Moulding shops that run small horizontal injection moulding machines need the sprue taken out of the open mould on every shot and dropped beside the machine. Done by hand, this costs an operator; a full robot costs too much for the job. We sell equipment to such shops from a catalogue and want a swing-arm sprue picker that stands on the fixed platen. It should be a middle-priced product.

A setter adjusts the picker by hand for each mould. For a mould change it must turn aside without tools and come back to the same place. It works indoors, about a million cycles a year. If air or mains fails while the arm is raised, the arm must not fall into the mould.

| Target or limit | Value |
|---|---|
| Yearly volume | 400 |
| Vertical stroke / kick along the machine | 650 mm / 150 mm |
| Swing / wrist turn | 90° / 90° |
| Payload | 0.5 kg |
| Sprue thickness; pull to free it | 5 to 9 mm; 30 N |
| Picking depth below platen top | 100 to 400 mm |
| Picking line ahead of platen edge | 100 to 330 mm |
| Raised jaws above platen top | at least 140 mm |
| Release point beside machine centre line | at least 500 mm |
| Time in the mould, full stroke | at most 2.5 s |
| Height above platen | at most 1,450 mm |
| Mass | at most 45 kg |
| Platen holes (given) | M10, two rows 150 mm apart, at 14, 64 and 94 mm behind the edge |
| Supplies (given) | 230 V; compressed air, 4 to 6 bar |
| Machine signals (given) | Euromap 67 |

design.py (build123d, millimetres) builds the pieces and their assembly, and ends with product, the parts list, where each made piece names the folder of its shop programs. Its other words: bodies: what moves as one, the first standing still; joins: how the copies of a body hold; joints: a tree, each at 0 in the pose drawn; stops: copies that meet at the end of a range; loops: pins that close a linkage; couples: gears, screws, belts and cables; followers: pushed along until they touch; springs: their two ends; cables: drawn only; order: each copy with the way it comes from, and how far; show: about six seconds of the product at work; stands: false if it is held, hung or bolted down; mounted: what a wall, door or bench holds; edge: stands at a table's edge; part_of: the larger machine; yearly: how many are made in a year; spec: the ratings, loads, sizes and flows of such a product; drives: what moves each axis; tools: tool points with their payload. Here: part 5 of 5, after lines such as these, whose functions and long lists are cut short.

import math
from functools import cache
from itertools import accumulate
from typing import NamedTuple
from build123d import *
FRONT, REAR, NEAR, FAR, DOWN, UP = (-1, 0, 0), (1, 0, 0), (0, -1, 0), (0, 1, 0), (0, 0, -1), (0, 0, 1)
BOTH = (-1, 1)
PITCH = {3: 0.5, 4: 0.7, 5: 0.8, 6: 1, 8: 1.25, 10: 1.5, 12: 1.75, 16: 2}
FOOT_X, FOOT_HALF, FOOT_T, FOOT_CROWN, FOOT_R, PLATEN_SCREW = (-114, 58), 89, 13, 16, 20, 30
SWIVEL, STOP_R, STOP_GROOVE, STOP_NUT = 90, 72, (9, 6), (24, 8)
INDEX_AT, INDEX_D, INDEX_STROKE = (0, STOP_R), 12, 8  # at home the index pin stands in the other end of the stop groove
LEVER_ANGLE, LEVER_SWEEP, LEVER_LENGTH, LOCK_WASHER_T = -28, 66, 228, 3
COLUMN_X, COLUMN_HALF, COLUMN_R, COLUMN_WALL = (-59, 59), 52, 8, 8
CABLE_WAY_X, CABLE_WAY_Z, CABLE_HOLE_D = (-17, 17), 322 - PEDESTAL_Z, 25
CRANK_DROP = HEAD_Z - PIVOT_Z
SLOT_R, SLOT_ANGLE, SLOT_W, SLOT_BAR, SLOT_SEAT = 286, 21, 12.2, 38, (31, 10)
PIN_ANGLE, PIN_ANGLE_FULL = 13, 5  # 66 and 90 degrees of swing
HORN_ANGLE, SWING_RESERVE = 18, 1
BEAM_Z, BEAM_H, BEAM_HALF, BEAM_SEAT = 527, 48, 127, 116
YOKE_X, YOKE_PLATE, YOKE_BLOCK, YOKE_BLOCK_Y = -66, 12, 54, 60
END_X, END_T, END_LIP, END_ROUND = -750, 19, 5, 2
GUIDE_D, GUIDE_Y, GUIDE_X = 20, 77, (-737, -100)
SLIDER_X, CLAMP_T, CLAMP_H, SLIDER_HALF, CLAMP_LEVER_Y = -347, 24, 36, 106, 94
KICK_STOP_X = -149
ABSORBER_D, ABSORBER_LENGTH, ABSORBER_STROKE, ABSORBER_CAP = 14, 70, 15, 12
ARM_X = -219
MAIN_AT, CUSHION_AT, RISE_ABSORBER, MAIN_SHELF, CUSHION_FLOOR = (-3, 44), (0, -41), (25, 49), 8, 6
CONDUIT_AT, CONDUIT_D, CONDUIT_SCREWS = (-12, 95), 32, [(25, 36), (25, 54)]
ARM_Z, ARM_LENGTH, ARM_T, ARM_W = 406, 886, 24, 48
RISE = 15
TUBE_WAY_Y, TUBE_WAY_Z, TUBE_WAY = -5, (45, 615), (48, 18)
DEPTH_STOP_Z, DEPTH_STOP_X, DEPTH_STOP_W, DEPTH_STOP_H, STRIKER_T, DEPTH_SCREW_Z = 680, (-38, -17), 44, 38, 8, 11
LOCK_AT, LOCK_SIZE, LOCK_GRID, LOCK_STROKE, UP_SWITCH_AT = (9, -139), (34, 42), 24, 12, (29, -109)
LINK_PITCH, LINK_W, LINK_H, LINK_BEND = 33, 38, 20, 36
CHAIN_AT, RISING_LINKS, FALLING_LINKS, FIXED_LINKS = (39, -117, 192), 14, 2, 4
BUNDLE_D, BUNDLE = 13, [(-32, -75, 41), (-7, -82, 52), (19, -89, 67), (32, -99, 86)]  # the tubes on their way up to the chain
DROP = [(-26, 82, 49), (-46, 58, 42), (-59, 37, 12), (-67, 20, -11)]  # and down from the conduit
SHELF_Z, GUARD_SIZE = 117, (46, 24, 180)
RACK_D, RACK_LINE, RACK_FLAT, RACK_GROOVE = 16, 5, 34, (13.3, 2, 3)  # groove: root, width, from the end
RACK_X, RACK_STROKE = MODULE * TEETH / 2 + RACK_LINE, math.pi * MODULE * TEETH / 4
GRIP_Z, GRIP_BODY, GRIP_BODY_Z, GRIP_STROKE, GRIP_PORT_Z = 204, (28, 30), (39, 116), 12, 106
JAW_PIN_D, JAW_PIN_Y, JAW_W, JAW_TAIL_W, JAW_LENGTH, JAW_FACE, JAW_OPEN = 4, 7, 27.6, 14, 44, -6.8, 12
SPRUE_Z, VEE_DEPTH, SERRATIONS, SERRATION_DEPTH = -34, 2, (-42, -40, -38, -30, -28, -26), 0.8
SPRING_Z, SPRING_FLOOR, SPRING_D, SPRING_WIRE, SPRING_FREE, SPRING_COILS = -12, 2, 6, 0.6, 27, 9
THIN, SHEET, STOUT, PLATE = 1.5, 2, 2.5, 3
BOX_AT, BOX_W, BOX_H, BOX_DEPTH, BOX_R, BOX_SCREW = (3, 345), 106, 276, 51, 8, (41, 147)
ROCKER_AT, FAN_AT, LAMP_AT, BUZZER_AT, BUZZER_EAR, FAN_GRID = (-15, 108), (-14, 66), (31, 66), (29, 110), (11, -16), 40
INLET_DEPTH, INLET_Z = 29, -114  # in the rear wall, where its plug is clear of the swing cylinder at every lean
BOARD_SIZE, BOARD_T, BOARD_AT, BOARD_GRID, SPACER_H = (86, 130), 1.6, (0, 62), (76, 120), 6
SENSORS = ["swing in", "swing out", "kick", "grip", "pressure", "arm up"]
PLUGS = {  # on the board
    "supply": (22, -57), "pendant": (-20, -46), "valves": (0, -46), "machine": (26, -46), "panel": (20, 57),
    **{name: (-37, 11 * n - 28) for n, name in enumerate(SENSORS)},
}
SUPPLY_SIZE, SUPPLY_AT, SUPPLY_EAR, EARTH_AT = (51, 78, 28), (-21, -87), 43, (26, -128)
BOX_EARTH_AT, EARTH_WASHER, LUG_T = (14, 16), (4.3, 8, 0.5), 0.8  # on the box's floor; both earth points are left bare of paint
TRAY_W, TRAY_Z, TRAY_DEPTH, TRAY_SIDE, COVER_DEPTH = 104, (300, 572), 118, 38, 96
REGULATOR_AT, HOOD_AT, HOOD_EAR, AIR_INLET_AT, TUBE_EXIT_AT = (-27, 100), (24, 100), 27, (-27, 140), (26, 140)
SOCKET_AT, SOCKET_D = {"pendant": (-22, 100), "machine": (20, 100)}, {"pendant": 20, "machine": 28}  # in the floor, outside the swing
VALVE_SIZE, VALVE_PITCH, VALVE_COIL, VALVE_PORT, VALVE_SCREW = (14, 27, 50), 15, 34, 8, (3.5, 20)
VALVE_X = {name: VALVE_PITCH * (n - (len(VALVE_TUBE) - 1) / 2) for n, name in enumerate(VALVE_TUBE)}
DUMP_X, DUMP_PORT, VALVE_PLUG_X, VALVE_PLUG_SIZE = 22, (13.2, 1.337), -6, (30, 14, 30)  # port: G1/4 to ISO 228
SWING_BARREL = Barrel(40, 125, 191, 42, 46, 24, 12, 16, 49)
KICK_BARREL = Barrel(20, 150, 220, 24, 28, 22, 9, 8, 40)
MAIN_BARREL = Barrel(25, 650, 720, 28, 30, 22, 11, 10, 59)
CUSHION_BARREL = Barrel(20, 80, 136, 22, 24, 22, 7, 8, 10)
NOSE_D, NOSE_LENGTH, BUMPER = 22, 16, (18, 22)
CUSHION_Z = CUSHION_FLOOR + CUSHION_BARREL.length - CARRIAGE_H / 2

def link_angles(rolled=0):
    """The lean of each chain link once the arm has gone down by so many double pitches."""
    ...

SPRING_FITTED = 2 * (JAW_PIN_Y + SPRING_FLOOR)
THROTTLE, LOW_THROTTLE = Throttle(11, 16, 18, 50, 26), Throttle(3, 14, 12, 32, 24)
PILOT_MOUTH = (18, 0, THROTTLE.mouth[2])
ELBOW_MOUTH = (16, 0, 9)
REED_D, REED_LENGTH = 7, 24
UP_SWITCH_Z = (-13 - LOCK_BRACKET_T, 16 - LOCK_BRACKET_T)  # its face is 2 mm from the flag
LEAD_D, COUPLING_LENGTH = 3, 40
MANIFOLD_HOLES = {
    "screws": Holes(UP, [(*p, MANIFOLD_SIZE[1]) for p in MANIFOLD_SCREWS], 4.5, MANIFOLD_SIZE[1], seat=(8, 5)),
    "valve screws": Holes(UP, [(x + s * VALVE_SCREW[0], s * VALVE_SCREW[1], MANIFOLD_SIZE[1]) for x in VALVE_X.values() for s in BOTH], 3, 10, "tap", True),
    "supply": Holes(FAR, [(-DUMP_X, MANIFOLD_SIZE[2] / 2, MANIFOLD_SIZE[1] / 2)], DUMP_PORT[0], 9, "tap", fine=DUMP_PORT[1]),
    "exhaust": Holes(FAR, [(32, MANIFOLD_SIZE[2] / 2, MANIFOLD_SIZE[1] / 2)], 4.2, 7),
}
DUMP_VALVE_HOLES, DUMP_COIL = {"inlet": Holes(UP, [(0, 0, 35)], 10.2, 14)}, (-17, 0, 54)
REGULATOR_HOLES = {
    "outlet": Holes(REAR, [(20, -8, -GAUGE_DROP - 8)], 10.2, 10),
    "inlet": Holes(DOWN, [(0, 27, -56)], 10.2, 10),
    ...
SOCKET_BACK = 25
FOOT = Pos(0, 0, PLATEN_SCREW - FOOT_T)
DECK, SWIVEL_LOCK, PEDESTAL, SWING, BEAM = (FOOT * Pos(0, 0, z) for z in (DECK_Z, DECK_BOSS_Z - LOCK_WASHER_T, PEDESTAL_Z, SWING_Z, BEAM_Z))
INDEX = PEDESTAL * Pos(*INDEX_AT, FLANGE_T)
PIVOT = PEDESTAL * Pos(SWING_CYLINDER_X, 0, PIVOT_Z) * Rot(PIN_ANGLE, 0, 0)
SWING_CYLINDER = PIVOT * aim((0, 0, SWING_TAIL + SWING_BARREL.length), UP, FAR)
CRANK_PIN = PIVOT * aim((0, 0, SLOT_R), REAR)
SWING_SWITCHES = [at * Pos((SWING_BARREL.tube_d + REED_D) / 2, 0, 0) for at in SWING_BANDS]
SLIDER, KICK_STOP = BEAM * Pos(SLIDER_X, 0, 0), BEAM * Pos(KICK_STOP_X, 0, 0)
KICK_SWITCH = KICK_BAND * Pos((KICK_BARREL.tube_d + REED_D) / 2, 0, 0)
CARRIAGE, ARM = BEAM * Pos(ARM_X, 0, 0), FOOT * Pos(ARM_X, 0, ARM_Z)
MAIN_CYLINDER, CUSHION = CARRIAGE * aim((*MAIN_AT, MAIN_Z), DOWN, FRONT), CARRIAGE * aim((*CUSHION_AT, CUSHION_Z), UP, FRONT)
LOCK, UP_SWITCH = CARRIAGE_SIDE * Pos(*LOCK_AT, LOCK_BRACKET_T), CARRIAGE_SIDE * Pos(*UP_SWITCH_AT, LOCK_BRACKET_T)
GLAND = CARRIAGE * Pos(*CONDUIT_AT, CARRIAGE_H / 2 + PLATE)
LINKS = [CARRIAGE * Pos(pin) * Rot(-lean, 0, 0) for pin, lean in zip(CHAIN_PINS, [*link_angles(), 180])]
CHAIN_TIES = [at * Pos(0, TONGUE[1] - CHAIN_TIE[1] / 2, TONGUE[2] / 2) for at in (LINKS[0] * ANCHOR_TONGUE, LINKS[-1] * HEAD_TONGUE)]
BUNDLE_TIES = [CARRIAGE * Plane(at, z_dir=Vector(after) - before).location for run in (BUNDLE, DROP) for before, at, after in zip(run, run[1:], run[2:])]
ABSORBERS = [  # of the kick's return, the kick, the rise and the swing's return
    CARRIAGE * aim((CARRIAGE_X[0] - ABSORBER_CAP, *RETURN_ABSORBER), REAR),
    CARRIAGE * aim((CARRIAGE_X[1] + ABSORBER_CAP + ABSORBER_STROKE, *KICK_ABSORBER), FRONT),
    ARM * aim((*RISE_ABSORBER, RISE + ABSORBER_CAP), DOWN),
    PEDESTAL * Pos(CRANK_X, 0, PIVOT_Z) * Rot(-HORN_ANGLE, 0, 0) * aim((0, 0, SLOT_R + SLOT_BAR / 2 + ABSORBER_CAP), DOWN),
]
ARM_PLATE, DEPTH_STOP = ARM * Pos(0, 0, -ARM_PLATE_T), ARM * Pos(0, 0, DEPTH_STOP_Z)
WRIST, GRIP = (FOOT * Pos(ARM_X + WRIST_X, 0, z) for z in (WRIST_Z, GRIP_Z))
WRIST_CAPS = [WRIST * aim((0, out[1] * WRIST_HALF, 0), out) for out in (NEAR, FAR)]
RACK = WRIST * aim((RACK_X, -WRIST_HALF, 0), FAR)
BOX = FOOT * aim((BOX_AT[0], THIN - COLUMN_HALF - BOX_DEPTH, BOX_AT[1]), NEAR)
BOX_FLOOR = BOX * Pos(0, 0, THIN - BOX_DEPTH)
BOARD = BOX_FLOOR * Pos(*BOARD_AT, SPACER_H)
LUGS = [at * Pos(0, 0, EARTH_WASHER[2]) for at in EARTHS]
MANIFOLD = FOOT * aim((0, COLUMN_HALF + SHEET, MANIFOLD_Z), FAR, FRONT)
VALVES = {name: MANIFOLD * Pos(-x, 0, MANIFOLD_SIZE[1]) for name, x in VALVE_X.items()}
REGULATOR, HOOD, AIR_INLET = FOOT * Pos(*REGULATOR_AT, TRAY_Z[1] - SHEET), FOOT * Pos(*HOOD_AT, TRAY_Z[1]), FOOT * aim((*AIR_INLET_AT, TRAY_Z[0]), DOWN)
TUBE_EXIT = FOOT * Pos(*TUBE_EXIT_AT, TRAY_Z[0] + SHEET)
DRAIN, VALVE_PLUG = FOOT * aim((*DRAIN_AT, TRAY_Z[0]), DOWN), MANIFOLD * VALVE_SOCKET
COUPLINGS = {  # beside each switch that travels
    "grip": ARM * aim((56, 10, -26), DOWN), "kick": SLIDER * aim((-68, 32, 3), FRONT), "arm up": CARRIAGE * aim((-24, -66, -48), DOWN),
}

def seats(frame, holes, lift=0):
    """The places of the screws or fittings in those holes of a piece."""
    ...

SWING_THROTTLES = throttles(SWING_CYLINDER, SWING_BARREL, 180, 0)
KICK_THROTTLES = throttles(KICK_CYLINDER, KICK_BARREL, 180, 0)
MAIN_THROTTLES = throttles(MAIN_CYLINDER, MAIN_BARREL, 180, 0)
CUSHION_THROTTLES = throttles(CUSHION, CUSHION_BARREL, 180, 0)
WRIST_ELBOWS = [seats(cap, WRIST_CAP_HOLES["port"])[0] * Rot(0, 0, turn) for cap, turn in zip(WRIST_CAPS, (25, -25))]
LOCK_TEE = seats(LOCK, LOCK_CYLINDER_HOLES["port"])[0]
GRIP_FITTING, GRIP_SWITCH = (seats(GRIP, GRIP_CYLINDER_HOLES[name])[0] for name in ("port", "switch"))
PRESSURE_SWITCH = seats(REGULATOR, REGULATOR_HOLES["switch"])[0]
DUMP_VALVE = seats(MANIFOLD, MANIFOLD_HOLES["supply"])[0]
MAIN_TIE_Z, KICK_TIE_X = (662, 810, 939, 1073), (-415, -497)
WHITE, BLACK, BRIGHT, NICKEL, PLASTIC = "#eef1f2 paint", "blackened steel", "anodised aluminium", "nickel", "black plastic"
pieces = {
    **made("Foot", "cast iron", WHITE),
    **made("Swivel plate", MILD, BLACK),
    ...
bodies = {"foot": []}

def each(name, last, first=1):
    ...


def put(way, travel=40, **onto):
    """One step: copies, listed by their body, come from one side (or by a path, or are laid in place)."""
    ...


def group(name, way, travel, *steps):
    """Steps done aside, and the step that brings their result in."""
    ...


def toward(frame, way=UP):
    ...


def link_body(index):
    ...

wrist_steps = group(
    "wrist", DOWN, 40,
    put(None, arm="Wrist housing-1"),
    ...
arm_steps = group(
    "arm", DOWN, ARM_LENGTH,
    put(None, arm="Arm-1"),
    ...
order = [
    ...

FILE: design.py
    *group("chain bracket", REAR, 40, put(None, arm="Chain bracket-1"), put(NEAR, arm=each("Chain head stud", 2))),
    put(REAR, arm=each("Chain bracket screw", 2)),
    *group(
        "gripper", DOWN, 40,
        put(None, hand="Grip cylinder-1", wedge="Grip rod-1"),
        put(DOWN, wedge="Wedge-1"),
        put(REAR, hand="Cheek-2"),
        put(REAR, hand=each("Cheek screw", 4, 3)),
        put(FRONT, hand=each("Jaw pin", 2)),
        *group("jaws", FRONT, 50, put(None, near_jaw="Jaw-1"), put(FAR, near_jaw="Jaw spring-1"), put(FAR, far_jaw="Jaw-2")),
        put(FRONT, hand="Cheek-1"),
        put(FRONT, hand=each("Cheek screw", 2)),
        put(FRONT, hand="Grip switch-1"),
        put(FRONT, hand="Grip switch screw-1"),
        put(REAR, hand="Grip fitting-1"),
        put(UP, hand="Tool block-1"),
        put(UP, hand=each("Gripper screw", 4)),
    ),
    put(FRONT, hand="Tool clamp-1"),
    put(FRONT, hand=each("Tool clamp screw", 2)),
    *group(
        "drop lock", NEAR, 40,
        put(None, carriage="Lock bracket-1"),
        put(NEAR, carriage="Arm-up switch-1"),
        put(NEAR, carriage=each("Switch screw", 2)),
        *group("lock cylinder", NEAR, 40, put(None, carriage="Lock cylinder-1", lock_pin="Lock pin-1"), put(FRONT, carriage="Lock tee-1")),
        put(NEAR, 70, carriage=each("Lock screw", 4)),
    ),
    put(NEAR, carriage=each("Lock bracket screw", 2)),
    *group("chain support", UP, 700, put(None, carriage="Chain foot-1"), put(UP, carriage="Chain guard-1")),
    put(NEAR, carriage=each("Chain foot screw", 2)),
    put(FAR, 30, carriage="Chain anchor-1"),
    put(NEAR, carriage=each("Chain anchor screw", 2)),
    put(FAR, carriage=each("Chain anchor nut", 2)),
    put(FAR, arm="Chain head-1"),
    put(FAR, arm=each("Chain head nut", 2)),
    *(put("opened", **{link_body(i): f"Chain link-{i + 1}"}) for i in range(len(LINKS) - 1)),
    put("tied", carriage=[*each("Main tie", len(MAIN_TIE_Z)), *each("Bundle tie", len(BUNDLE_TIES)), "Chain tie-1"], arm="Chain tie-2"),
    put(REAR, arm="Lead coupling-1"),
    put(DOWN, slider="Lead coupling-2"),
    put(NEAR, carriage="Lead coupling-3"),
    *(put(out, beam=copies) for n, out in ((1, NEAR), (2, FAR)) for copies in (f"Side member-{n}", each("Side screw", 6 * n, 6 * n - 5))),
    put(NEAR, pedestal=each("Wall grommet", 2)),
    put(FAR, pedestal=each("Wall grommet", 4, 3)),
    *group(
        "valve tray", FAR, 60,
        put(None, pedestal="Valve tray-1"),
        put(REAR, pedestal=each("Cover nut", 3)),
        put(FRONT, pedestal=each("Cover nut", 6, 4)),
        put(UP, pedestal="Conduit hood-1"),
        put(DOWN, pedestal=each("Hood screw", 2)),
        put(NEAR, pedestal=each("Hood clamp screw", 2)),
        put(UP, pedestal="Tray grommet-1"),
    ),
    put(FAR, pedestal=each("Tray screw", 4)),
    put(DOWN, pedestal=["Air inlet-1", "Drain outlet-1", "Socket-1", "Machine socket-1"]),
    put(UP, pedestal=["Air inlet nut-1", "Drain nut-1", "Socket nut-1", "Machine socket nut-1"]),
    *group("manifold", FAR, 130, put(None, pedestal="Manifold-1"), put(UP, pedestal="Dump valve-1")),
    put(FAR, pedestal=each("Manifold screw", 4)),
    put(UP, 20, pedestal="Valve plug-1"),
    {"group": "regulator", "steps": [put(None, pedestal="Filter regulator-1"), put(NEAR, pedestal="Pressure switch-1")]},
    {"put": ["@regulator"], "path": [[0, 0, -39], [0, 140, 0]]},
    put(UP, pedestal="Regulator nut-1"),
    put(FAR, 110, pedestal=[f"{role.title()} valve-1" for role in VALVES]),
    put(FAR, pedestal=each("Valve screw", 2 * len(VALVES))),
    put(FAR, 120, pedestal="Valve cover-1"),
    put(FRONT, 10, pedestal=each("Cover screw", 3)),

    put(REAR, 10, pedestal=each("Cover screw", 6, 4)),
    put(NEAR, pedestal=["Power supply-1", "Earth washer-1", *each("Board spacer", 4)]),
    put(NEAR, pedestal=["Control board-1", "Earth lug-1"]),
    put(NEAR, pedestal=["Earth screw-1", *each("Supply screw", 2), *each("Board screw", 4)]),
    *group(
        "control box", NEAR, 60,
        put(None, pedestal="Control box-1"),
        put(DOWN, pedestal="Earth stud-1"),
        *(put(UP, pedestal=copy) for copy in ("Earth washer-2", "Earth lug-2", "Earth nut-1")),
        put(FAR, 60, pedestal=["Fan-1", "Buzzer-1"]),
        put(NEAR, pedestal=["Rocker switch-1", "Alarm lamp-1", *each("Fan screw", 4), *each("Buzzer screw", 2)]),
        put(FAR, pedestal="Lamp nut-1"),
        put(REAR, pedestal="Mains inlet-1"),
    ),
    put(NEAR, pedestal=each("Box screw", 4)),
    put(UP, foot=each("Platen screw", 2)),
]

# ---------------------------------------------------------------- Joints


def joint(name, kind, on, moves, frame, axis, limits, **more):
    return {"name": name, "type": kind, "on": on, "moves": moves, "at": list(frame.position), "axis": axis, "range": limits, **more}


def link_bends(rolled=0):
    leans = link_angles(rolled)
    return {index: leans[index] - leans[index - 1] for index in range(FIXED_LINKS, len(leans))}


LEVER_THROW = LEVER_SWEEP / 2 - LEVER_ANGLE
REACH = SLIDER_X - END_X - END_T
DEPTH_AS_SET = ARM_Z + DEPTH_STOP_Z - STRIKER_T / 2 - BEAM_Z - CUSHION_Z - BUMPER[1]
FULL_DEPTH, FULL_SWING = MAIN_BARREL.stroke - RISE - DEPTH_AS_SET, PIN_ANGLE - PIN_ANGLE_FULL
LINK_PLAY = 2.5
joints = [
    # One throw of the lever frees the swivel; more throws take the screw right out
    joint("swivel clamp", "screw", "foot", "swivel screw", DECK, DOWN, [0, LEVER_SWEEP], pitch=PITCH[16], after={"ratchet": LEVER_THROW}),
    joint("ratchet", "hinge", "swivel screw", "ratchet", SWIVEL_LOCK, UP, [LEVER_THROW - LEVER_SWEEP, LEVER_THROW], holds_by=["Swivel screw-1", "Ratchet lever-1"]),
    joint("swivel", "hinge", "foot", "pedestal", PEDESTAL, DOWN, [0, SWIVEL], after={"ratchet": LEVER_THROW, "swivel clamp": LEVER_SWEEP, "index": INDEX_STROKE},
          holds_by=["King pin-1", "Swivel plate-1"]),
    joint("index", "slide", "pedestal", "index pin", INDEX, UP, [0, INDEX_STROKE]),
    # With the crank pin in the far half of its slot and the swing stop on the near side, the beam swings as far to the other side
    joint("swing", "hinge", "pedestal", "beam", SWING, FRONT, [0, 90], after={"swing setting": FULL_SWING}),
    joint("swing setting", "hinge", "beam", "crank pin", PIVOT, FRONT, [PIN_ANGLE - SLOT_ANGLE, PIN_ANGLE + SLOT_ANGLE], after={"swing rod": 0}, holds_by=["Pin spacer-1", "Crank-1"]),
    joint("swing cylinder", "hinge", "pedestal", "swing cylinder", PIVOT, FRONT, [-14, PIN_ANGLE + SLOT_ANGLE + 6]),
    joint("swing rod", "slide", "swing cylinder", "swing rod", SWING_CYLINDER, toward(PIVOT), [-SWING_RESERVE, SWING_BARREL.stroke - SWING_RESERVE]),
    joint("reach", "slide", "beam", "slider", SLIDER, FRONT, [-ABSORBER_STROKE, REACH], holds_by=["Kick slider-1", "Guide shaft-2"]),
    joint("kick setting", "slide", "beam", "kick stop", KICK_STOP * Pos(0, -GUIDE_Y, 0), FRONT, [KICK_STOP_X + CLAMP_T - YOKE_X + YOKE_BLOCK, REACH + ABSORBER_STROKE],
          after={"reach": REACH}, holds_by=["Kick stop-1", "Guide shaft-1"]),
    joint("kick", "slide", "slider", "carriage", SLIDER, REAR, [0, KICK_BARREL.stroke], after={"reach": KICK_BARREL.stroke - ABSORBER_STROKE}),
    joint("drop lock", "slide", "carriage", "lock pin", LOCK, NEAR, [0, LOCK_STROKE]),
    joint("vertical", "slide", "carriage", "arm", CARRIAGE, DOWN, [-RISE, MAIN_BARREL.stroke - RISE], after={"drop lock": LOCK_STROKE, "depth setting": FULL_DEPTH}),
    joint("depth setting", "slide", "arm", "depth stop", DEPTH_STOP, UP, [-DEPTH_AS_SET, FULL_DEPTH], holds_by=["Gib-1", "Rail-1"]),
    joint("wrist", "hinge", "arm", "hand", WRIST, UP, [0, 90]),
    joint("wrist piston", "slide", "arm", "rack", RACK, FAR, [0, RACK_STROKE]),
    joint("grip", "slide", "hand", "wedge", GRIP, UP, [0, GRIP_STROKE]),
    joint("near jaw", "hinge", "hand", "near jaw", GRIP * Pos(0, -JAW_PIN_Y, 0), FRONT, [0, JAW_OPEN + 1]),
    joint("far jaw", "hinge", "hand", "far jaw", GRIP * Pos(0, JAW_PIN_Y, 0), REAR, [0, JAW_OPEN + 1]),
    joint("cushion", "slide", "carriage", "cushion rod", CUSHION, UP, [-CUSHION_BARREL.stroke, 0]),
    joint("return absorber", "slide", "slider", "return plunger", ABSORBERS[0], REAR, [0, ABSORBER_STROKE]),
    joint("kick absorber", "slide", "kick stop", "kick plunger", ABSORBERS[1], FRONT, [-ABSORBER_STROKE, 0]),
    joint("rise absorber", "slide", "carriage", "rise plunger", ABSORBERS[2], DOWN, [-RISE, ABSORBER_STROKE - RISE]),
    joint("swing absorber", "slide", "pedestal", "swing plunger", ABSORBERS[3], toward(ABSORBERS[3]), [0, ABSORBER_STROKE]),
    *(joint(link_body(i), "hinge", link_body(i - 1), link_body(i), LINKS[i], FRONT, [-bend - LINK_PLAY, LINK_BEND - bend + LINK_PLAY], limp=True) for i, bend in link_bends().items()),
]

BAR, TOP_BAR = 5, 6


def drive(name, by, bore, rod, speed, lever=1, loss=0, tail=0):
    """An air drive: rated on its weaker stroke at the set pressure, peak on its stronger one at the highest; tail: a rod behind the piston."""
    force = lambda bar, d: (bar / 10 * math.pi / 4 * (bore**2 - d**2) - loss) * lever
    return {"joint": name, "by": by, "rated": round(force(BAR, rod), 1), "peak": round(force(TOP_BAR, tail), 1), "speed": speed}


# The cylinder's lever is taken at 90 degrees, where the load is highest; upright at that setting it is 33 mm and gives 17 N m
PIN_R, SWUNG_LENGTH = (Vector(0, SLOT_R).rotate(Axis.Z, PIN_ANGLE_FULL) - (0, CRANK_DROP)).length, SLOT_R + SWING_BARREL.stroke - SWING_RESERVE
SWING_LEVER = CRANK_DROP * math.sin(math.acos((CRANK_DROP**2 + SWUNG_LENGTH**2 - PIN_R**2) / (2 * CRANK_DROP * SWUNG_LENGTH))) / 1000
drives = [
    drive("swing", ["Swing cylinder-1", "Swing rod-1"], SWING_BARREL.bore, SWING_BARREL.rod_d, 130, SWING_LEVER),
    drive("kick", ["Kick cylinder-1", "Kick rod-1"], KICK_BARREL.bore, KICK_BARREL.rod_d, 400),
    drive("vertical", ["Main cylinder-1", "Main rod-1"], MAIN_BARREL.bore, MAIN_BARREL.rod_d, 1200),
    drive("wrist piston", ["Wrist housing-1", "Rack piston-1"], RACK_D, 0, 50, loss=30),  # less the drag of its seals: 0.6 N m and 320 degrees a second at the wrist
    drive("grip", ["Grip cylinder-1", "Grip rod-1"], 20, 0, 120, loss=15),  # air shuts the jaws, and only the spring draws the wedge back
    drive("drop lock", ["Lock cylinder-1", "Lock pin-1"], 20, 12, 120, loss=50, tail=12),  # its spring shuts it under 2.5 bar, twice the pressure at which the arm sinks
]


def arm_at(depth):
    """The arm at a depth, with the chain rolled along."""
    rolled, part = divmod(depth / (2 * LINK_PITCH), 1)
    rest, low, high, free = link_bends(), link_bends(int(rolled)), link_bends(int(rolled) + 1), (RISING_LINKS - 5, RISING_LINKS)
    links = {link_body(i): low[i] + part * (high[i] - low[i]) - rest[i] for i in rest if i not in free}
    return {"move": {"vertical": depth, **links}, "seconds": 0.1, "steady": True}


def dive(pitches, *work):
    """The lock opens, the arm goes down by so many double pitches, works and comes back, and the lock shuts."""
    depths = [-RISE, *(2 * LINK_PITCH * k for k in range(pitches + 1))]
    opens, shuts = ({"move": {"drop lock": at}, "seconds": 0.1} for at in (LOCK_STROKE, 0))
    return [opens, *map(arm_at, depths[1:]), *work, *map(arm_at, depths[-2::-1]), shuts]


show = [
    arm_at(-RISE),
    # Reach and swing angle are set by hand, with their clamps slack, before the cycle starts
    {"move": {"reach": KICK_BARREL.stroke - ABSORBER_STROKE, "swing setting": FULL_SWING, "grip": GRIP_STROKE}, "seconds": 0.6},
    *dive(7, {"move": {"kick": KICK_BARREL.stroke}, "seconds": 0.4}, {"move": {"grip": 3}, "seconds": 0.2}, {"move": {"kick": 0}, "seconds": 0.4}),
    {"move": {"swing": 90, "swing setting": FULL_SWING, "wrist piston": RACK_STROKE}, "seconds": 0.9},
    *dive(5, {"move": {"grip": GRIP_STROKE}, "seconds": 0.2}),
    {"move": {"swing": 0, "swing setting": FULL_SWING, "wrist piston": 0}, "seconds": 0.9},
]

# ---------------------------------------------------------------- Tubes and wires

BLUE, RED, BROWN, EARTH = "#1f2fb0 plastic", "#e2482c plastic", "#6b3f22 plastic", "#7fa51e plastic"


class Station(NamedTuple):
    """A point on a cable's way; without a way of its own it heads from the point before to the next."""

    body: str
    at: Vector
    way: Vector = None


def via(body, frame, *points):
    """Stations at points of a frame; a fourth item is the way."""
    return [Station(body, (frame * Pos(*p[:3])).position, Vector(toward(frame, p[3])) if p[3:] else None) for p in points]


def headed(stations):
    beside = zip([stations[0], *stations], [*stations[1:], stations[-1]])
    return [s._replace(way=(s.way or after.at - before.at).normalized()) for s, (before, after) in zip(stations, beside)]


def strand(stations, aside):
    """One cable of a bundle, which starts so far aside of the bundle's middle and doesn't twist."""
    stations, laid = headed(stations), []
    shift = Plane((0, 0, 0), Vector(REAR).project_to_plane(Plane((0, 0, 0), z_dir=stations[0].way)), stations[0].way).from_local_coords(aside)
    for before, s in zip([stations[0], *stations], stations):
        shift -= (before.way + s.way) * shift.dot(s.way) / (1 + before.way.dot(s.way))
        laid.append(s._replace(at=s.at + shift))
    return laid


def back(stations):
    return [s._replace(way=s.way and -s.way) for s in reversed(stations)]


def cable(d, finish, *runs):
    rounded = lambda v, digits: [round(c, digits) for c in v]
    return {"d": d, "finish": finish, "through": [[s.body, rounded(s.at, 1), rounded(s.way, 2)] for s in headed(sum(runs, []))]}


def into(body, frame, mouth):
    """The end of a tube in a fitting whose mouth looks along x."""
    x, y, z = mouth
    return via(body, frame, (x + 2, y, z, FRONT), (x - 8, y, z, FRONT))


def from_port(frame, holes):
    return via("pedestal", seats(frame, holes)[0], (0, 0, 1 - holes.depth, UP), (0, 0, 3, UP))


def from_valve(name, port, way=UP):
    """Out of a valve's lower (-1) or upper (1) port, and round to run up or down."""
    z, top, out = port * VALVE_PORT, VALVE_SIZE[1], 42 - 8 * port * way[2]
    return via("pedestal", VALVES[name], (0, z, top - 6, UP), (0, z, top + 6, UP), ((VALVE_X[name] - HOOD_AT[0]) / 2, z + way[2] * out, top + out, (0, way[2], 0)))


def from_plug(name, along=0):
    """Out of a plug on the board."""
    x, y = PLUGS[name]
    return via("pedestal", BOARD, (x + along, y, BOARD_T, UP), (x + along, y, 11, UP))


def coupling_end(body, name, side):
    """The end of a lead in the socket (-1) or the plug (1) of a coupling, in the order from board to switch."""
    return via(body, COUPLINGS[name], *((0, 0, side * z, UP) for z in (2, COUPLING_LENGTH / 2)[::side]))


CONDUIT = [
    *via("pedestal", HOOD, (0, 0, 13, UP), (0, 0, 40, UP), (-34, -5, 281, (-1, 0, 2.6)), (-184, -5, 423, FRONT)),
    *via("carriage", GLAND, (-28, 0, 283, DOWN), (0, 0, 40, DOWN), (0, 0, 13, DOWN)),
]
IN_CONDUIT = [*via("pedestal", HOOD, (0, 0, -14, UP)), *CONDUIT, *via("carriage", GLAND, (0, 0, -13, DOWN))]
OUT_OF_TRAY = via("pedestal", TUBE_EXIT, (0, 0, 8, DOWN), (0, 0, -8, DOWN))
TO_WRIST = [
    *via("carriage", CARRIAGE, *DROP, (-68, 0, -15.5, NEAR), (-62, -36, -10), (-48, -62, 22), *BUNDLE),
    *via("carriage", CARRIAGE, (CHAIN_AT[0], CHAIN_AT[1] + 3, SHELF_Z + 2, UP)),
    *via("carriage", CHAIN_TIES[0], (0, -1, 0, DOWN)),
    *(s for i, link in enumerate(LINKS[:-1]) for s in via(link_body(i), link, (0, 0.5, LINK_PITCH / 2, UP))),
    *via("arm", CHAIN_TIES[1], (0, -1, 0, UP)),
    *via("arm", ARM * Pos(0, TUBE_WAY_Y, TUBE_WAY_Z[1]), (32, 1, 23), (6, 1, 0), (1.8, 0, -28, DOWN)),
    *via("arm", ARM * Pos(0, TUBE_WAY_Y, TUBE_WAY_Z[0]), (1.8, 0, 34, DOWN), (6, 0, 2), (31, 2, -15)),
]
TO_KICK = [
    *via("carriage", CARRIAGE, (-28, 70, 34), (-50, 34, 12), (-49, 20, -50, DOWN), (-76, 26, -104, FRONT)),
    *via("slider", SLIDER, (20, 26, -60, UP), (35, 25, 4, UP), (12, 25, 27, FRONT)),  # over the slider, so that they enter the end plate's notch at full reach
]


def in_conduit(x, y):
    return strand(IN_CONDUIT, (x, y))


def through_column(way, aside=(0, 0)):
    """Down from the board and through one of the two ways in the column, so far aside of its middle."""
    x, z = CABLE_WAY_X[way] + aside[0], CABLE_WAY_Z + aside[1]
    return via("pedestal", PEDESTAL, (x, aside[1] / 2 - COLUMN_HALF - 36, z + 21, DOWN), *((x, s * (COLUMN_HALF + 5), z, FAR) for s in BOTH))


def sensor_wire(name, *points):
    """The sensors' leads run down beside their plugs, and pass the column in a ring round the pendant's cable."""
    n, (x, y) = SENSORS.index(name), PLUGS[name]
    lane = via("pedestal", BOARD, *((x + 3 * (n % 3), at, 19 + 3 * (n // 3), NEAR) for at in (y - 9, PLUGS["pendant"][1] + 6)))
    return [*from_plug(name), *lane, *through_column(0, tuple(Vector(7.5, 0).rotate(Axis.Z, 60 * n - 90))), *via("pedestal", FOOT, *points)]


def to_socket(name):
    x, y = SOCKET_AT[name]
    return via("pedestal", FOOT, (x, y + 2 - SOCKET_D[name] / 2, TRAY_Z[0] + SOCKET_BACK - 6, FAR))


def to_lug(index):
    return via("pedestal", LUGS[index], (14, 0, 2, FRONT))


def up_the_box(x):
    return (x, 100, 316, FAR), (x + 22, 162, 372, UP), (x + 20, 160, 470)


MAIN_TUBE_X = MAIN_AT[0] - MAIN_BARREL.tube_d / 2 - 5
KICK_TUBE = (KICK_BARREL.tube_d / 2 + 5) / math.sqrt(2)
INLET_X, INLET_H, SUPPLY_TOP = BOX_W / 2 - 18, BOX_DEPTH - INLET_DEPTH, (SUPPLY_AT[1] + SUPPLY_SIZE[1] / 2 - 5, SUPPLY_SIZE[2])

# Air: 4 to 6 bar at the inlet, filtered and set to 5 bar for the cushion and, through the soft-start and dump valve, for the manifold.
# 230 V, 1 A fuse: inlet - two-pole rocker switch - power supply; earth to the pedestal's screw, the control box's stud and the power supply.
# 24 V, 1.1 A: power supply - plug "supply" - 1.1 A resettable fuse; feeds the switches, relays, fan, lamp, buzzer, grip valve and pendant.
# 24 V behind both stop relays, 0.3 A: the dump and lock valves, and both coils of the wrist, kick, vertical and swing valves.
# 5 V, 0.1 A: regulator on the board, for the controller and its line driver.
# Stop: the pendant's button, the moulding machine's button, its gate and the fence's gate lie in the coil circuit of each of two force-guided relays.
# At a stop, or without mains, the dump valve vents the manifold and every axis valve centres: vertical and swing are blocked and hold their weight,
# kick and wrist are vented and yield to a hand, and the drop lock shuts. At a stop the gripper keeps its hold behind its check valve.
# The controller starts again only from the pendant, once it has seen both relays drop; it fills both sides of a vented cylinder before it moves it.
# The lock valve opens the drop lock only while the arm makes its stroke, and only once it is lifted off the pin and the pressure switch is on.
# Its line also pilots the check valve at the main cylinder's lower port, which shuts in the air under the piston whenever the line is vented.
# Eleven coils of 42 mA: one driver channel each, by a 14-core cable from plug "valves" to the manifold's plug, which passes two cores on to the dump valve.
# Swing-in, swing-out, kick, grip and pressure switch (two cores) and arm-up switch (three): a plug and a 5 mA optocoupler input each.
# Fan, lamp and buzzer: two-core leads from plug "panel". Pendant: 12 cores from plug "pendant" to the small socket.
# Moulding machine, with the signals of Euromap 67: 24 cores from plug "machine" to the large socket. In: stop and gate on two channels, mould open,
# mould shut, ejected, automatic. Out: stop on two channels, mould free (arm up, or swung out), and enables for closing, opening and ejecting.
cables = [
    cable(CONDUIT_D, PLASTIC, CONDUIT),
    cable(10, BLUE, via("pedestal", AIR_INLET, (0, 0, -4, DOWN), (0, 0, -22, DOWN)), back(from_port(REGULATOR, REGULATOR_HOLES["inlet"]))),
    cable(10, BLUE, from_port(REGULATOR, REGULATOR_HOLES["outlet"]), via("pedestal", REGULATOR, (54, -24, -72, DOWN)), back(from_port(DUMP_VALVE, DUMP_VALVE_HOLES["inlet"]))),
    cable(6, PLASTIC, from_port(REGULATOR, REGULATOR_HOLES["drain"]), via("pedestal", REGULATOR, (-14, 42, -124), (-10, 57, -165, DOWN)), via("pedestal", DRAIN, (0, 0, -18, UP), (0, 0, -4, UP))),
    # vertical cylinder
    cable(
        8, BLUE, from_valve("vertical", 1), in_conduit(-8, -2), via("carriage", CARRIAGE, (-32, 69, 30), (-53, 41, 66, UP), (-38, 46, 102)),
        via("carriage", FOOT * Pos(ARM_X, MAIN_AT[1], 0), *((MAIN_TUBE_X, 0, z, UP) for z in MAIN_TIE_Z)), into("carriage", MAIN_THROTTLES[1], THROTTLE.mouth),
    ),
    cable(8, BLUE, from_valve("vertical", -1), in_conduit(2, -8), via("carriage", CARRIAGE, (-22, 76, 36), (-36, 49, 10)), into("carriage", MAIN_THROTTLES[0], THROTTLE.mouth)),
    # wrist, gripper and grip switch, by the chain and down the arm
    cable(6, RED, from_valve("wrist", 1), in_conduit(-1, -1), strand(TO_WRIST, (-1.5, 2)), via("arm", ARM, (51, -11, 18), (62, -32, -10)), into("arm", WRIST_ELBOWS[0], ELBOW_MOUTH)),
    cable(6, BLUE, from_valve("wrist", -1), in_conduit(-6, 6), strand(TO_WRIST, (3, -2.5)), via("arm", ARM, (46, 7, 15), (63, 34, -9)), into("arm", WRIST_ELBOWS[1], ELBOW_MOUTH)),
    cable(
        4, BLUE, from_valve("grip", 1), in_conduit(0, 5), strand(TO_WRIST, (-3, -3.5)), via("arm", ARM, (54, 0, 0), (72, 0, -45, DOWN)),
        via("hand", GRIP_FITTING, (0, 12, 32), (0, 0, 13, DOWN), (0, 0, 4, DOWN)),
    ),
    cable(LEAD_D, PLASTIC, sensor_wire("grip", *up_the_box(-11)), in_conduit(4, 2), strand(TO_WRIST, (3.5, 2.5)), coupling_end("arm", "grip", -1)),
    cable(LEAD_D, PLASTIC, coupling_end("arm", "grip", 1), via("hand", GRIP, (36, 12, 112), (17, 19, 89), (-2, 29, 78, FRONT), (-15, 17, 78, NEAR), (-15, 11, 78, NEAR))),
    # kick cylinder and its switch
    cable(
        4, BLUE, from_valve("kick", 1), in_conduit(-1, 10), strand(TO_KICK, (-2, 0)),
        via("slider", SLIDER, (-40, 27, 24), (-200, 23, 6, FRONT), (-235, 2, 13, NEAR), (-212, -19, 15, REAR)),
        via("slider", BEAM, *((x, -KICK_TUBE, KICK_TUBE, REAR) for x in reversed(KICK_TIE_X))), into("slider", KICK_THROTTLES[0], LOW_THROTTLE.mouth),
    ),
    cable(4, PLASTIC, from_valve("kick", -1), in_conduit(4, 9), strand(TO_KICK, (2, 0)), via("slider", SLIDER, (-40, 19, 20), (-90, 10, 14, FRONT)), into("slider", KICK_THROTTLES[1], LOW_THROTTLE.mouth)),
    cable(LEAD_D, PLASTIC, sensor_wire("kick", *up_the_box(-7.5)), in_conduit(4, -2), strand(TO_KICK, (0, 3)), coupling_end("slider", "kick", -1)),
    cable(LEAD_D, PLASTIC, coupling_end("slider", "kick", 1), via("slider", KICK_SWITCH, (0, 0, REED_LENGTH / 2 + 20, DOWN), (0, 0, REED_LENGTH / 2, DOWN))),
    # cushion, drop lock and arm-up switch
    cable(
        4, PLASTIC, from_port(REGULATOR, REGULATOR_HOLES["cushion feed"]), in_conduit(9, 5),
        via("carriage", CARRIAGE, (-26, 74, 30), (-50, 28, 18, NEAR), (-50, -20, 18, NEAR), (-35, -44, -8)), into("carriage", CUSHION_THROTTLES[1], THROTTLE.mouth),
    ),
    cable(
        4, PLASTIC, from_port(MANIFOLD, MANIFOLD_HOLES["exhaust"]), via("pedestal", FOOT, (-22, 64, 492), (4, 72, 520)), in_conduit(10, 0),
        via("carriage", CARRIAGE, (-28, 76, 33), (-54, 28, 16, NEAR), (-55, -16, 11), (-43, -37, 11)), into("carriage", CUSHION_THROTTLES[0], THROTTLE.mouth),
    ),
    cable(
        4, PLASTIC, from_valve("lock", 1), in_conduit(9, -5),
        via("carriage", CARRIAGE, (-30, 78, 30), (-58, 28, 14, NEAR), (-56, -22, 12), (-36, -56, -20), (-34, -60, -60), (-22, -72, -98)), into("carriage", LOCK_TEE, ELBOW_MOUTH),
    ),
    cable(
        4, PLASTIC, back(into("carriage", LOCK_TEE * Rot(0, 0, 180), ELBOW_MOUTH)),
        via("carriage", CARRIAGE, (-32, -81, -174, FRONT), (-48, -74, -150, UP), (-40, -35, -104), (-38, 20, -100, FAR)),
        into("carriage", MAIN_THROTTLES[0] * Rot(0, 0, 180), PILOT_MOUTH),
    ),
    cable(
        LEAD_D, PLASTIC, sensor_wire("arm up", *up_the_box(-4)), in_conduit(-6, -9),
        via("carriage", CARRIAGE, (-32, 74, 28), (-50, 28, 14, NEAR), (-50, -24, 13), (-30, -55, -10)), coupling_end("carriage", "arm up", -1),
    ),
    cable(LEAD_D, PLASTIC, coupling_end("carriage", "arm up", 1), via("carriage", CARRIAGE, (-10, -84, -98), (18, -92, -108, REAR)), via("carriage", UP_SWITCH, (0, 0, UP_SWITCH_Z[1], DOWN))),
    # swing cylinder and its switches
    cable(6, BLUE, from_valve("swing", 1, DOWN), strand(OUT_OF_TRAY, (0, -5)), via("swing cylinder", SWING_THROTTLES[0], (100, 20, 50)), into("swing cylinder", SWING_THROTTLES[0], THROTTLE.mouth)),
    cable(6, PLASTIC, from_valve("swing", -1, DOWN), strand(OUT_OF_TRAY, (5, 2)), via("swing cylinder", SWING_THROTTLES[1], (34, -44, 100), (66, -12, 50)), into("swing cylinder", SWING_THROTTLES[1], THROTTLE.mouth)),
    *(
        cable(LEAD_D, PLASTIC, sensor_wire(SENSORS[n], (4 * n - 1, 100, 313, FAR), (10, 126, 326)), strand(OUT_OF_TRAY, (-5, 4 * n)), via("pedestal", FOOT, (66, 118, 265)),
              via("swing cylinder", at, (4, 27 * BOTH[n], 35), (0, 0, REED_LENGTH / 2 + 4, DOWN), (0, 0, REED_LENGTH / 2, DOWN)))
        for n, at in enumerate(SWING_SWITCHES)
    ),
    # valve box
    cable(LEAD_D, PLASTIC, sensor_wire("pressure", (-36, 78, 322), (-48, 96, 338, UP), (-48, 96, 430, UP), (-36, 68, 505, UP)), via("pedestal", PRESSURE_SWITCH, (0, -10, 14, FAR))),
    cable(
        6, PLASTIC, from_plug("valves"), through_column(1, (-5, 0)), via("pedestal", FOOT, (2, 92, 322, FAR), (0, 113, 343, UP), (0, 113, 458, UP), (-3, 89, 482, NEAR)),
        via("pedestal", VALVE_PLUG, (0, 0, VALVE_PLUG_SIZE[2], DOWN)),
    ),
    cable(LEAD_D, PLASTIC, via("pedestal", VALVE_PLUG, (-5, -4, VALVE_PLUG_SIZE[2], UP)), via("pedestal", DUMP_VALVE, (4, -8.5, 72, FRONT), (*DUMP_COIL, DOWN))),
    cable(6, PLASTIC, from_plug("pendant"), through_column(0), to_socket("pendant")),
    cable(8, PLASTIC, from_plug("machine"), through_column(1, (4, 0)), to_socket("machine")),
    # control box
    *(
        run
        for colour, s in ((BROWN, -1), (BLUE, 1))
        for run in (
            cable(2.5, colour, via("pedestal", BOX_FLOOR, (INLET_X, INLET_Z + 7 * s, INLET_H, FRONT), (16 + 3 * s, -80, 34, FAR), (-44, -10, 36 + 2 * s, FAR), (-44, 84, 36 + 2 * s, FAR),
                                   (ROCKER_AT[0] - 12 - 5 * s, ROCKER_AT[1] + 4, 19 + s, (1, 0.8, 0)), (ROCKER_AT[0] - 5 * s, ROCKER_AT[1] + 8, BOX_DEPTH - 18, UP))),
            cable(2.5, colour, via("pedestal", BOX_FLOOR, (ROCKER_AT[0] - 5 * s, ROCKER_AT[1] - 6, BOX_DEPTH - 18, DOWN), (-30, 96, 22 + 2 * s), (-47, 70, 28 + 2 * s, NEAR), (-47, -10, 28 + 2 * s, NEAR),
                                   (-36 + 4 * s, -42, 42), (-36 + 4 * s, *SUPPLY_TOP, DOWN))),
        )
    ),
    cable(2.5, EARTH, via("pedestal", BOX_FLOOR, (INLET_X, INLET_Z, INLET_H - 6, FRONT), (7, -54, 17, DOWN)), to_lug(0)),
    cable(2.5, EARTH, via("pedestal", BOX_FLOOR, (INLET_X, INLET_Z, INLET_H - 6, FRONT), (16, -108, 30, UP), (BOX_EARTH_AT[0], -121, 44, NEAR)), to_lug(1)),
    cable(2.5, EARTH, back(to_lug(0)), via("pedestal", BOX_FLOOR, (14, -80, 20), (-6, -58, 40), (-22, *SUPPLY_TOP, DOWN))),
    *(cable(2, colour, via("pedestal", BOX_FLOOR, (-8 + 4 * s, *SUPPLY_TOP, UP), (8 + 3 * s, -24, 40)), back(from_plug("supply", 1.25 * s))) for colour, s in ((RED, -1), (PLASTIC, 1))),
    cable(LEAD_D, PLASTIC, from_plug("panel", -5), via("pedestal", BOX, (6, 112, -14), (2, FAN_AT[1] + 25, -5, NEAR))),
    cable(LEAD_D, PLASTIC, from_plug("panel"), via("pedestal", BOX, (34, 108, -20), (35, 78, -30, NEAR), (*LAMP_AT, THIN - 20, UP))),
    cable(LEAD_D, PLASTIC, from_plug("panel", 5), via("pedestal", BOX, (BUZZER_AT[0] - 6, BUZZER_AT[1] + 4, -14, UP))),
]

product = {
    "name": "Swing-arm sprue picker",
    "yearly": 400,
    "pieces": pieces,
    "bodies": bodies,
    "joins": [
        ["King pin dowel-1", "Foot-1", "press"],  # only tapped in, m6 in H7, and captive under the king pin
        ["Swing bearing inner ring-1", "Swing shaft-1", "press"],
        ["End pin-1", "Arm-1", "press"],
        *([ring, "Pinion-1", "press"] for ring in each("Wrist bearing inner ring", 2)),
        *([ring, "Pedestal-1", "press"] for ring in each("Swing bearing outer ring", 2)),
        *([ring, "Wrist housing-1", "press"] for ring in each("Wrist bearing outer ring", 2)),
        *([pin, side, "press"] for pin in each("Jaw pin", 2) for side in each("Cheek", 2)),
        *([clip, housing, "snap"] for role, housing in (("Bushing", "Carriage-1"), ("Swing", "Pedestal-1"), ("Wrist", "Wrist housing-1")) for clip in each(f"{role} circlip", 2)),
        *([f"{role} throttle-{n}", f"{role} needle-{n}", "press"] for role in ("Swing", "Kick", "Cushion") for n in (1, 2)),  # each banjo turns stiffly on its O-rings, as sold
        *([f"{role} throttle-1", f"{role} needle-1", "press"] for role in ("Main", "Check")),
        *([tie, "Main cylinder-1", "tie"] for tie in each("Main tie", len(MAIN_TIE_Z))),
        *([tie, "Kick cylinder-1", "tie"] for tie in ("Kick band-1", *each("Kick tie", 2))),
        *([f"Swing band-{n}", held, "tie"] for n in (1, 2) for held in ("Swing cylinder-1", f"Reed switch-{n}")),
        ["Kick band-1", "Reed switch-3", "tie"],
        ["Chain tie-1", "Chain anchor-1", "tie"],
        ["Chain tie-2", "Chain head-1", "tie"],
        *([stud, "Chain bracket-1", "press"] for stud in each("Chain head stud", 2)),
        *([nut, "Valve tray-1", "press"] for nut in each("Cover nut", 6)),
        ["Earth stud-1", "Control box-1", "press"],
        *([half, "Pinion-1", "clamp"] for half in ("Tool block-1", "Tool clamp-1")),
        ["Chain guard-1", "Chain foot-1", "weld"],  # TIG fillet
        ["Rocker switch-1", "Control box-1", "snap"],
        ["Mains inlet-1", "Control box-1", "snap"],
    ],
    "joints": joints,
    "stops": [
        *({"joint": "swivel", "at": at, "between": ["Swivel stop screw-1", "Foot-1"]} for at in (0, SWIVEL)),
        {"joint": "swing", "at": 0, "between": ["Crank-1", "Absorber plunger-4"]},
        {"joint": "depth setting", "at": FULL_DEPTH, "between": ["Depth stop-1", "End pin-1"]},
    ],
    "loops": [
        {"between": ["swing rod", "crank pin"], "at": list(CRANK_PIN.position), "axis": REAR},  # the rod end's ball can also tilt
        {"between": [link_body(len(LINKS) - 2), "arm"], "at": list(LINKS[-1].position), "axis": REAR},
    ],
    "couples": [{"follows": "wrist", "drive": "wrist piston", "ratio": 90 / RACK_STROKE, "between": ["Pinion-1", "Rack piston-1"]}],
    "followers": [
        {"joint": "near jaw", "between": ["Jaw-1", "Wedge-1"], "toward": 1},
        {"joint": "far jaw", "between": ["Jaw-2", "Wedge-1"], "toward": 1},
        {"joint": "cushion", "between": ["Cushion cap-1", "Depth stop-1"], "toward": 1},
        {"joint": "return absorber", "between": ["Absorber plunger-1", "Carriage-1"], "toward": 1},
        {"joint": "kick absorber", "between": ["Absorber plunger-2", "Carriage-1"], "toward": 1},
        {"joint": "rise absorber", "between": ["Absorber plunger-3", "Arm plate-1"], "toward": 1},
        {"joint": "swing absorber", "between": ["Absorber plunger-4", "Crank-1"], "toward": 1},
    ],
    "springs": [{"copy": "Jaw spring-1", **{end: [body, list((GRIP * Pos(0, s * SPRING_FITTED / 2, SPRING_Z)).position)] for end, body, s in (("from", "near jaw", -1), ("to", "far jaw", 1))}}],
    "drives": drives,
    "tools": [{"on": "Grip cylinder-1", "at": list((GRIP * Pos(0, 0, SPRUE_Z)).position), "payload_kg": 0.5}],
    "cables": cables,
    "order": order,
    "show": show,
    "stands": False,
    "mounted": ["Foot-1", *each("Platen screw", 2)],
    "edge": [-1, 0, -FOOT_X[0]],  # the arm goes down in front of the platen
    "part_of": "injection moulding machine",
    "spec": {
        "grams": 36000,
        "volts": 230,
        "watts": 25,
        "loads": [{"in": "Wrist housing-1", "bar": TOP_BAR}],
        "flows": [{"of": "air", "bar": TOP_BAR, "in": list((WRIST_ELBOWS[1] * Pos(8, 0, ELBOW_MOUTH[2])).position), "out": list((WRIST_CAPS[1] * Pos(RACK_X, 0, -RACK_STROKE / 2)).position), "bore": 1.5}],
    },
}
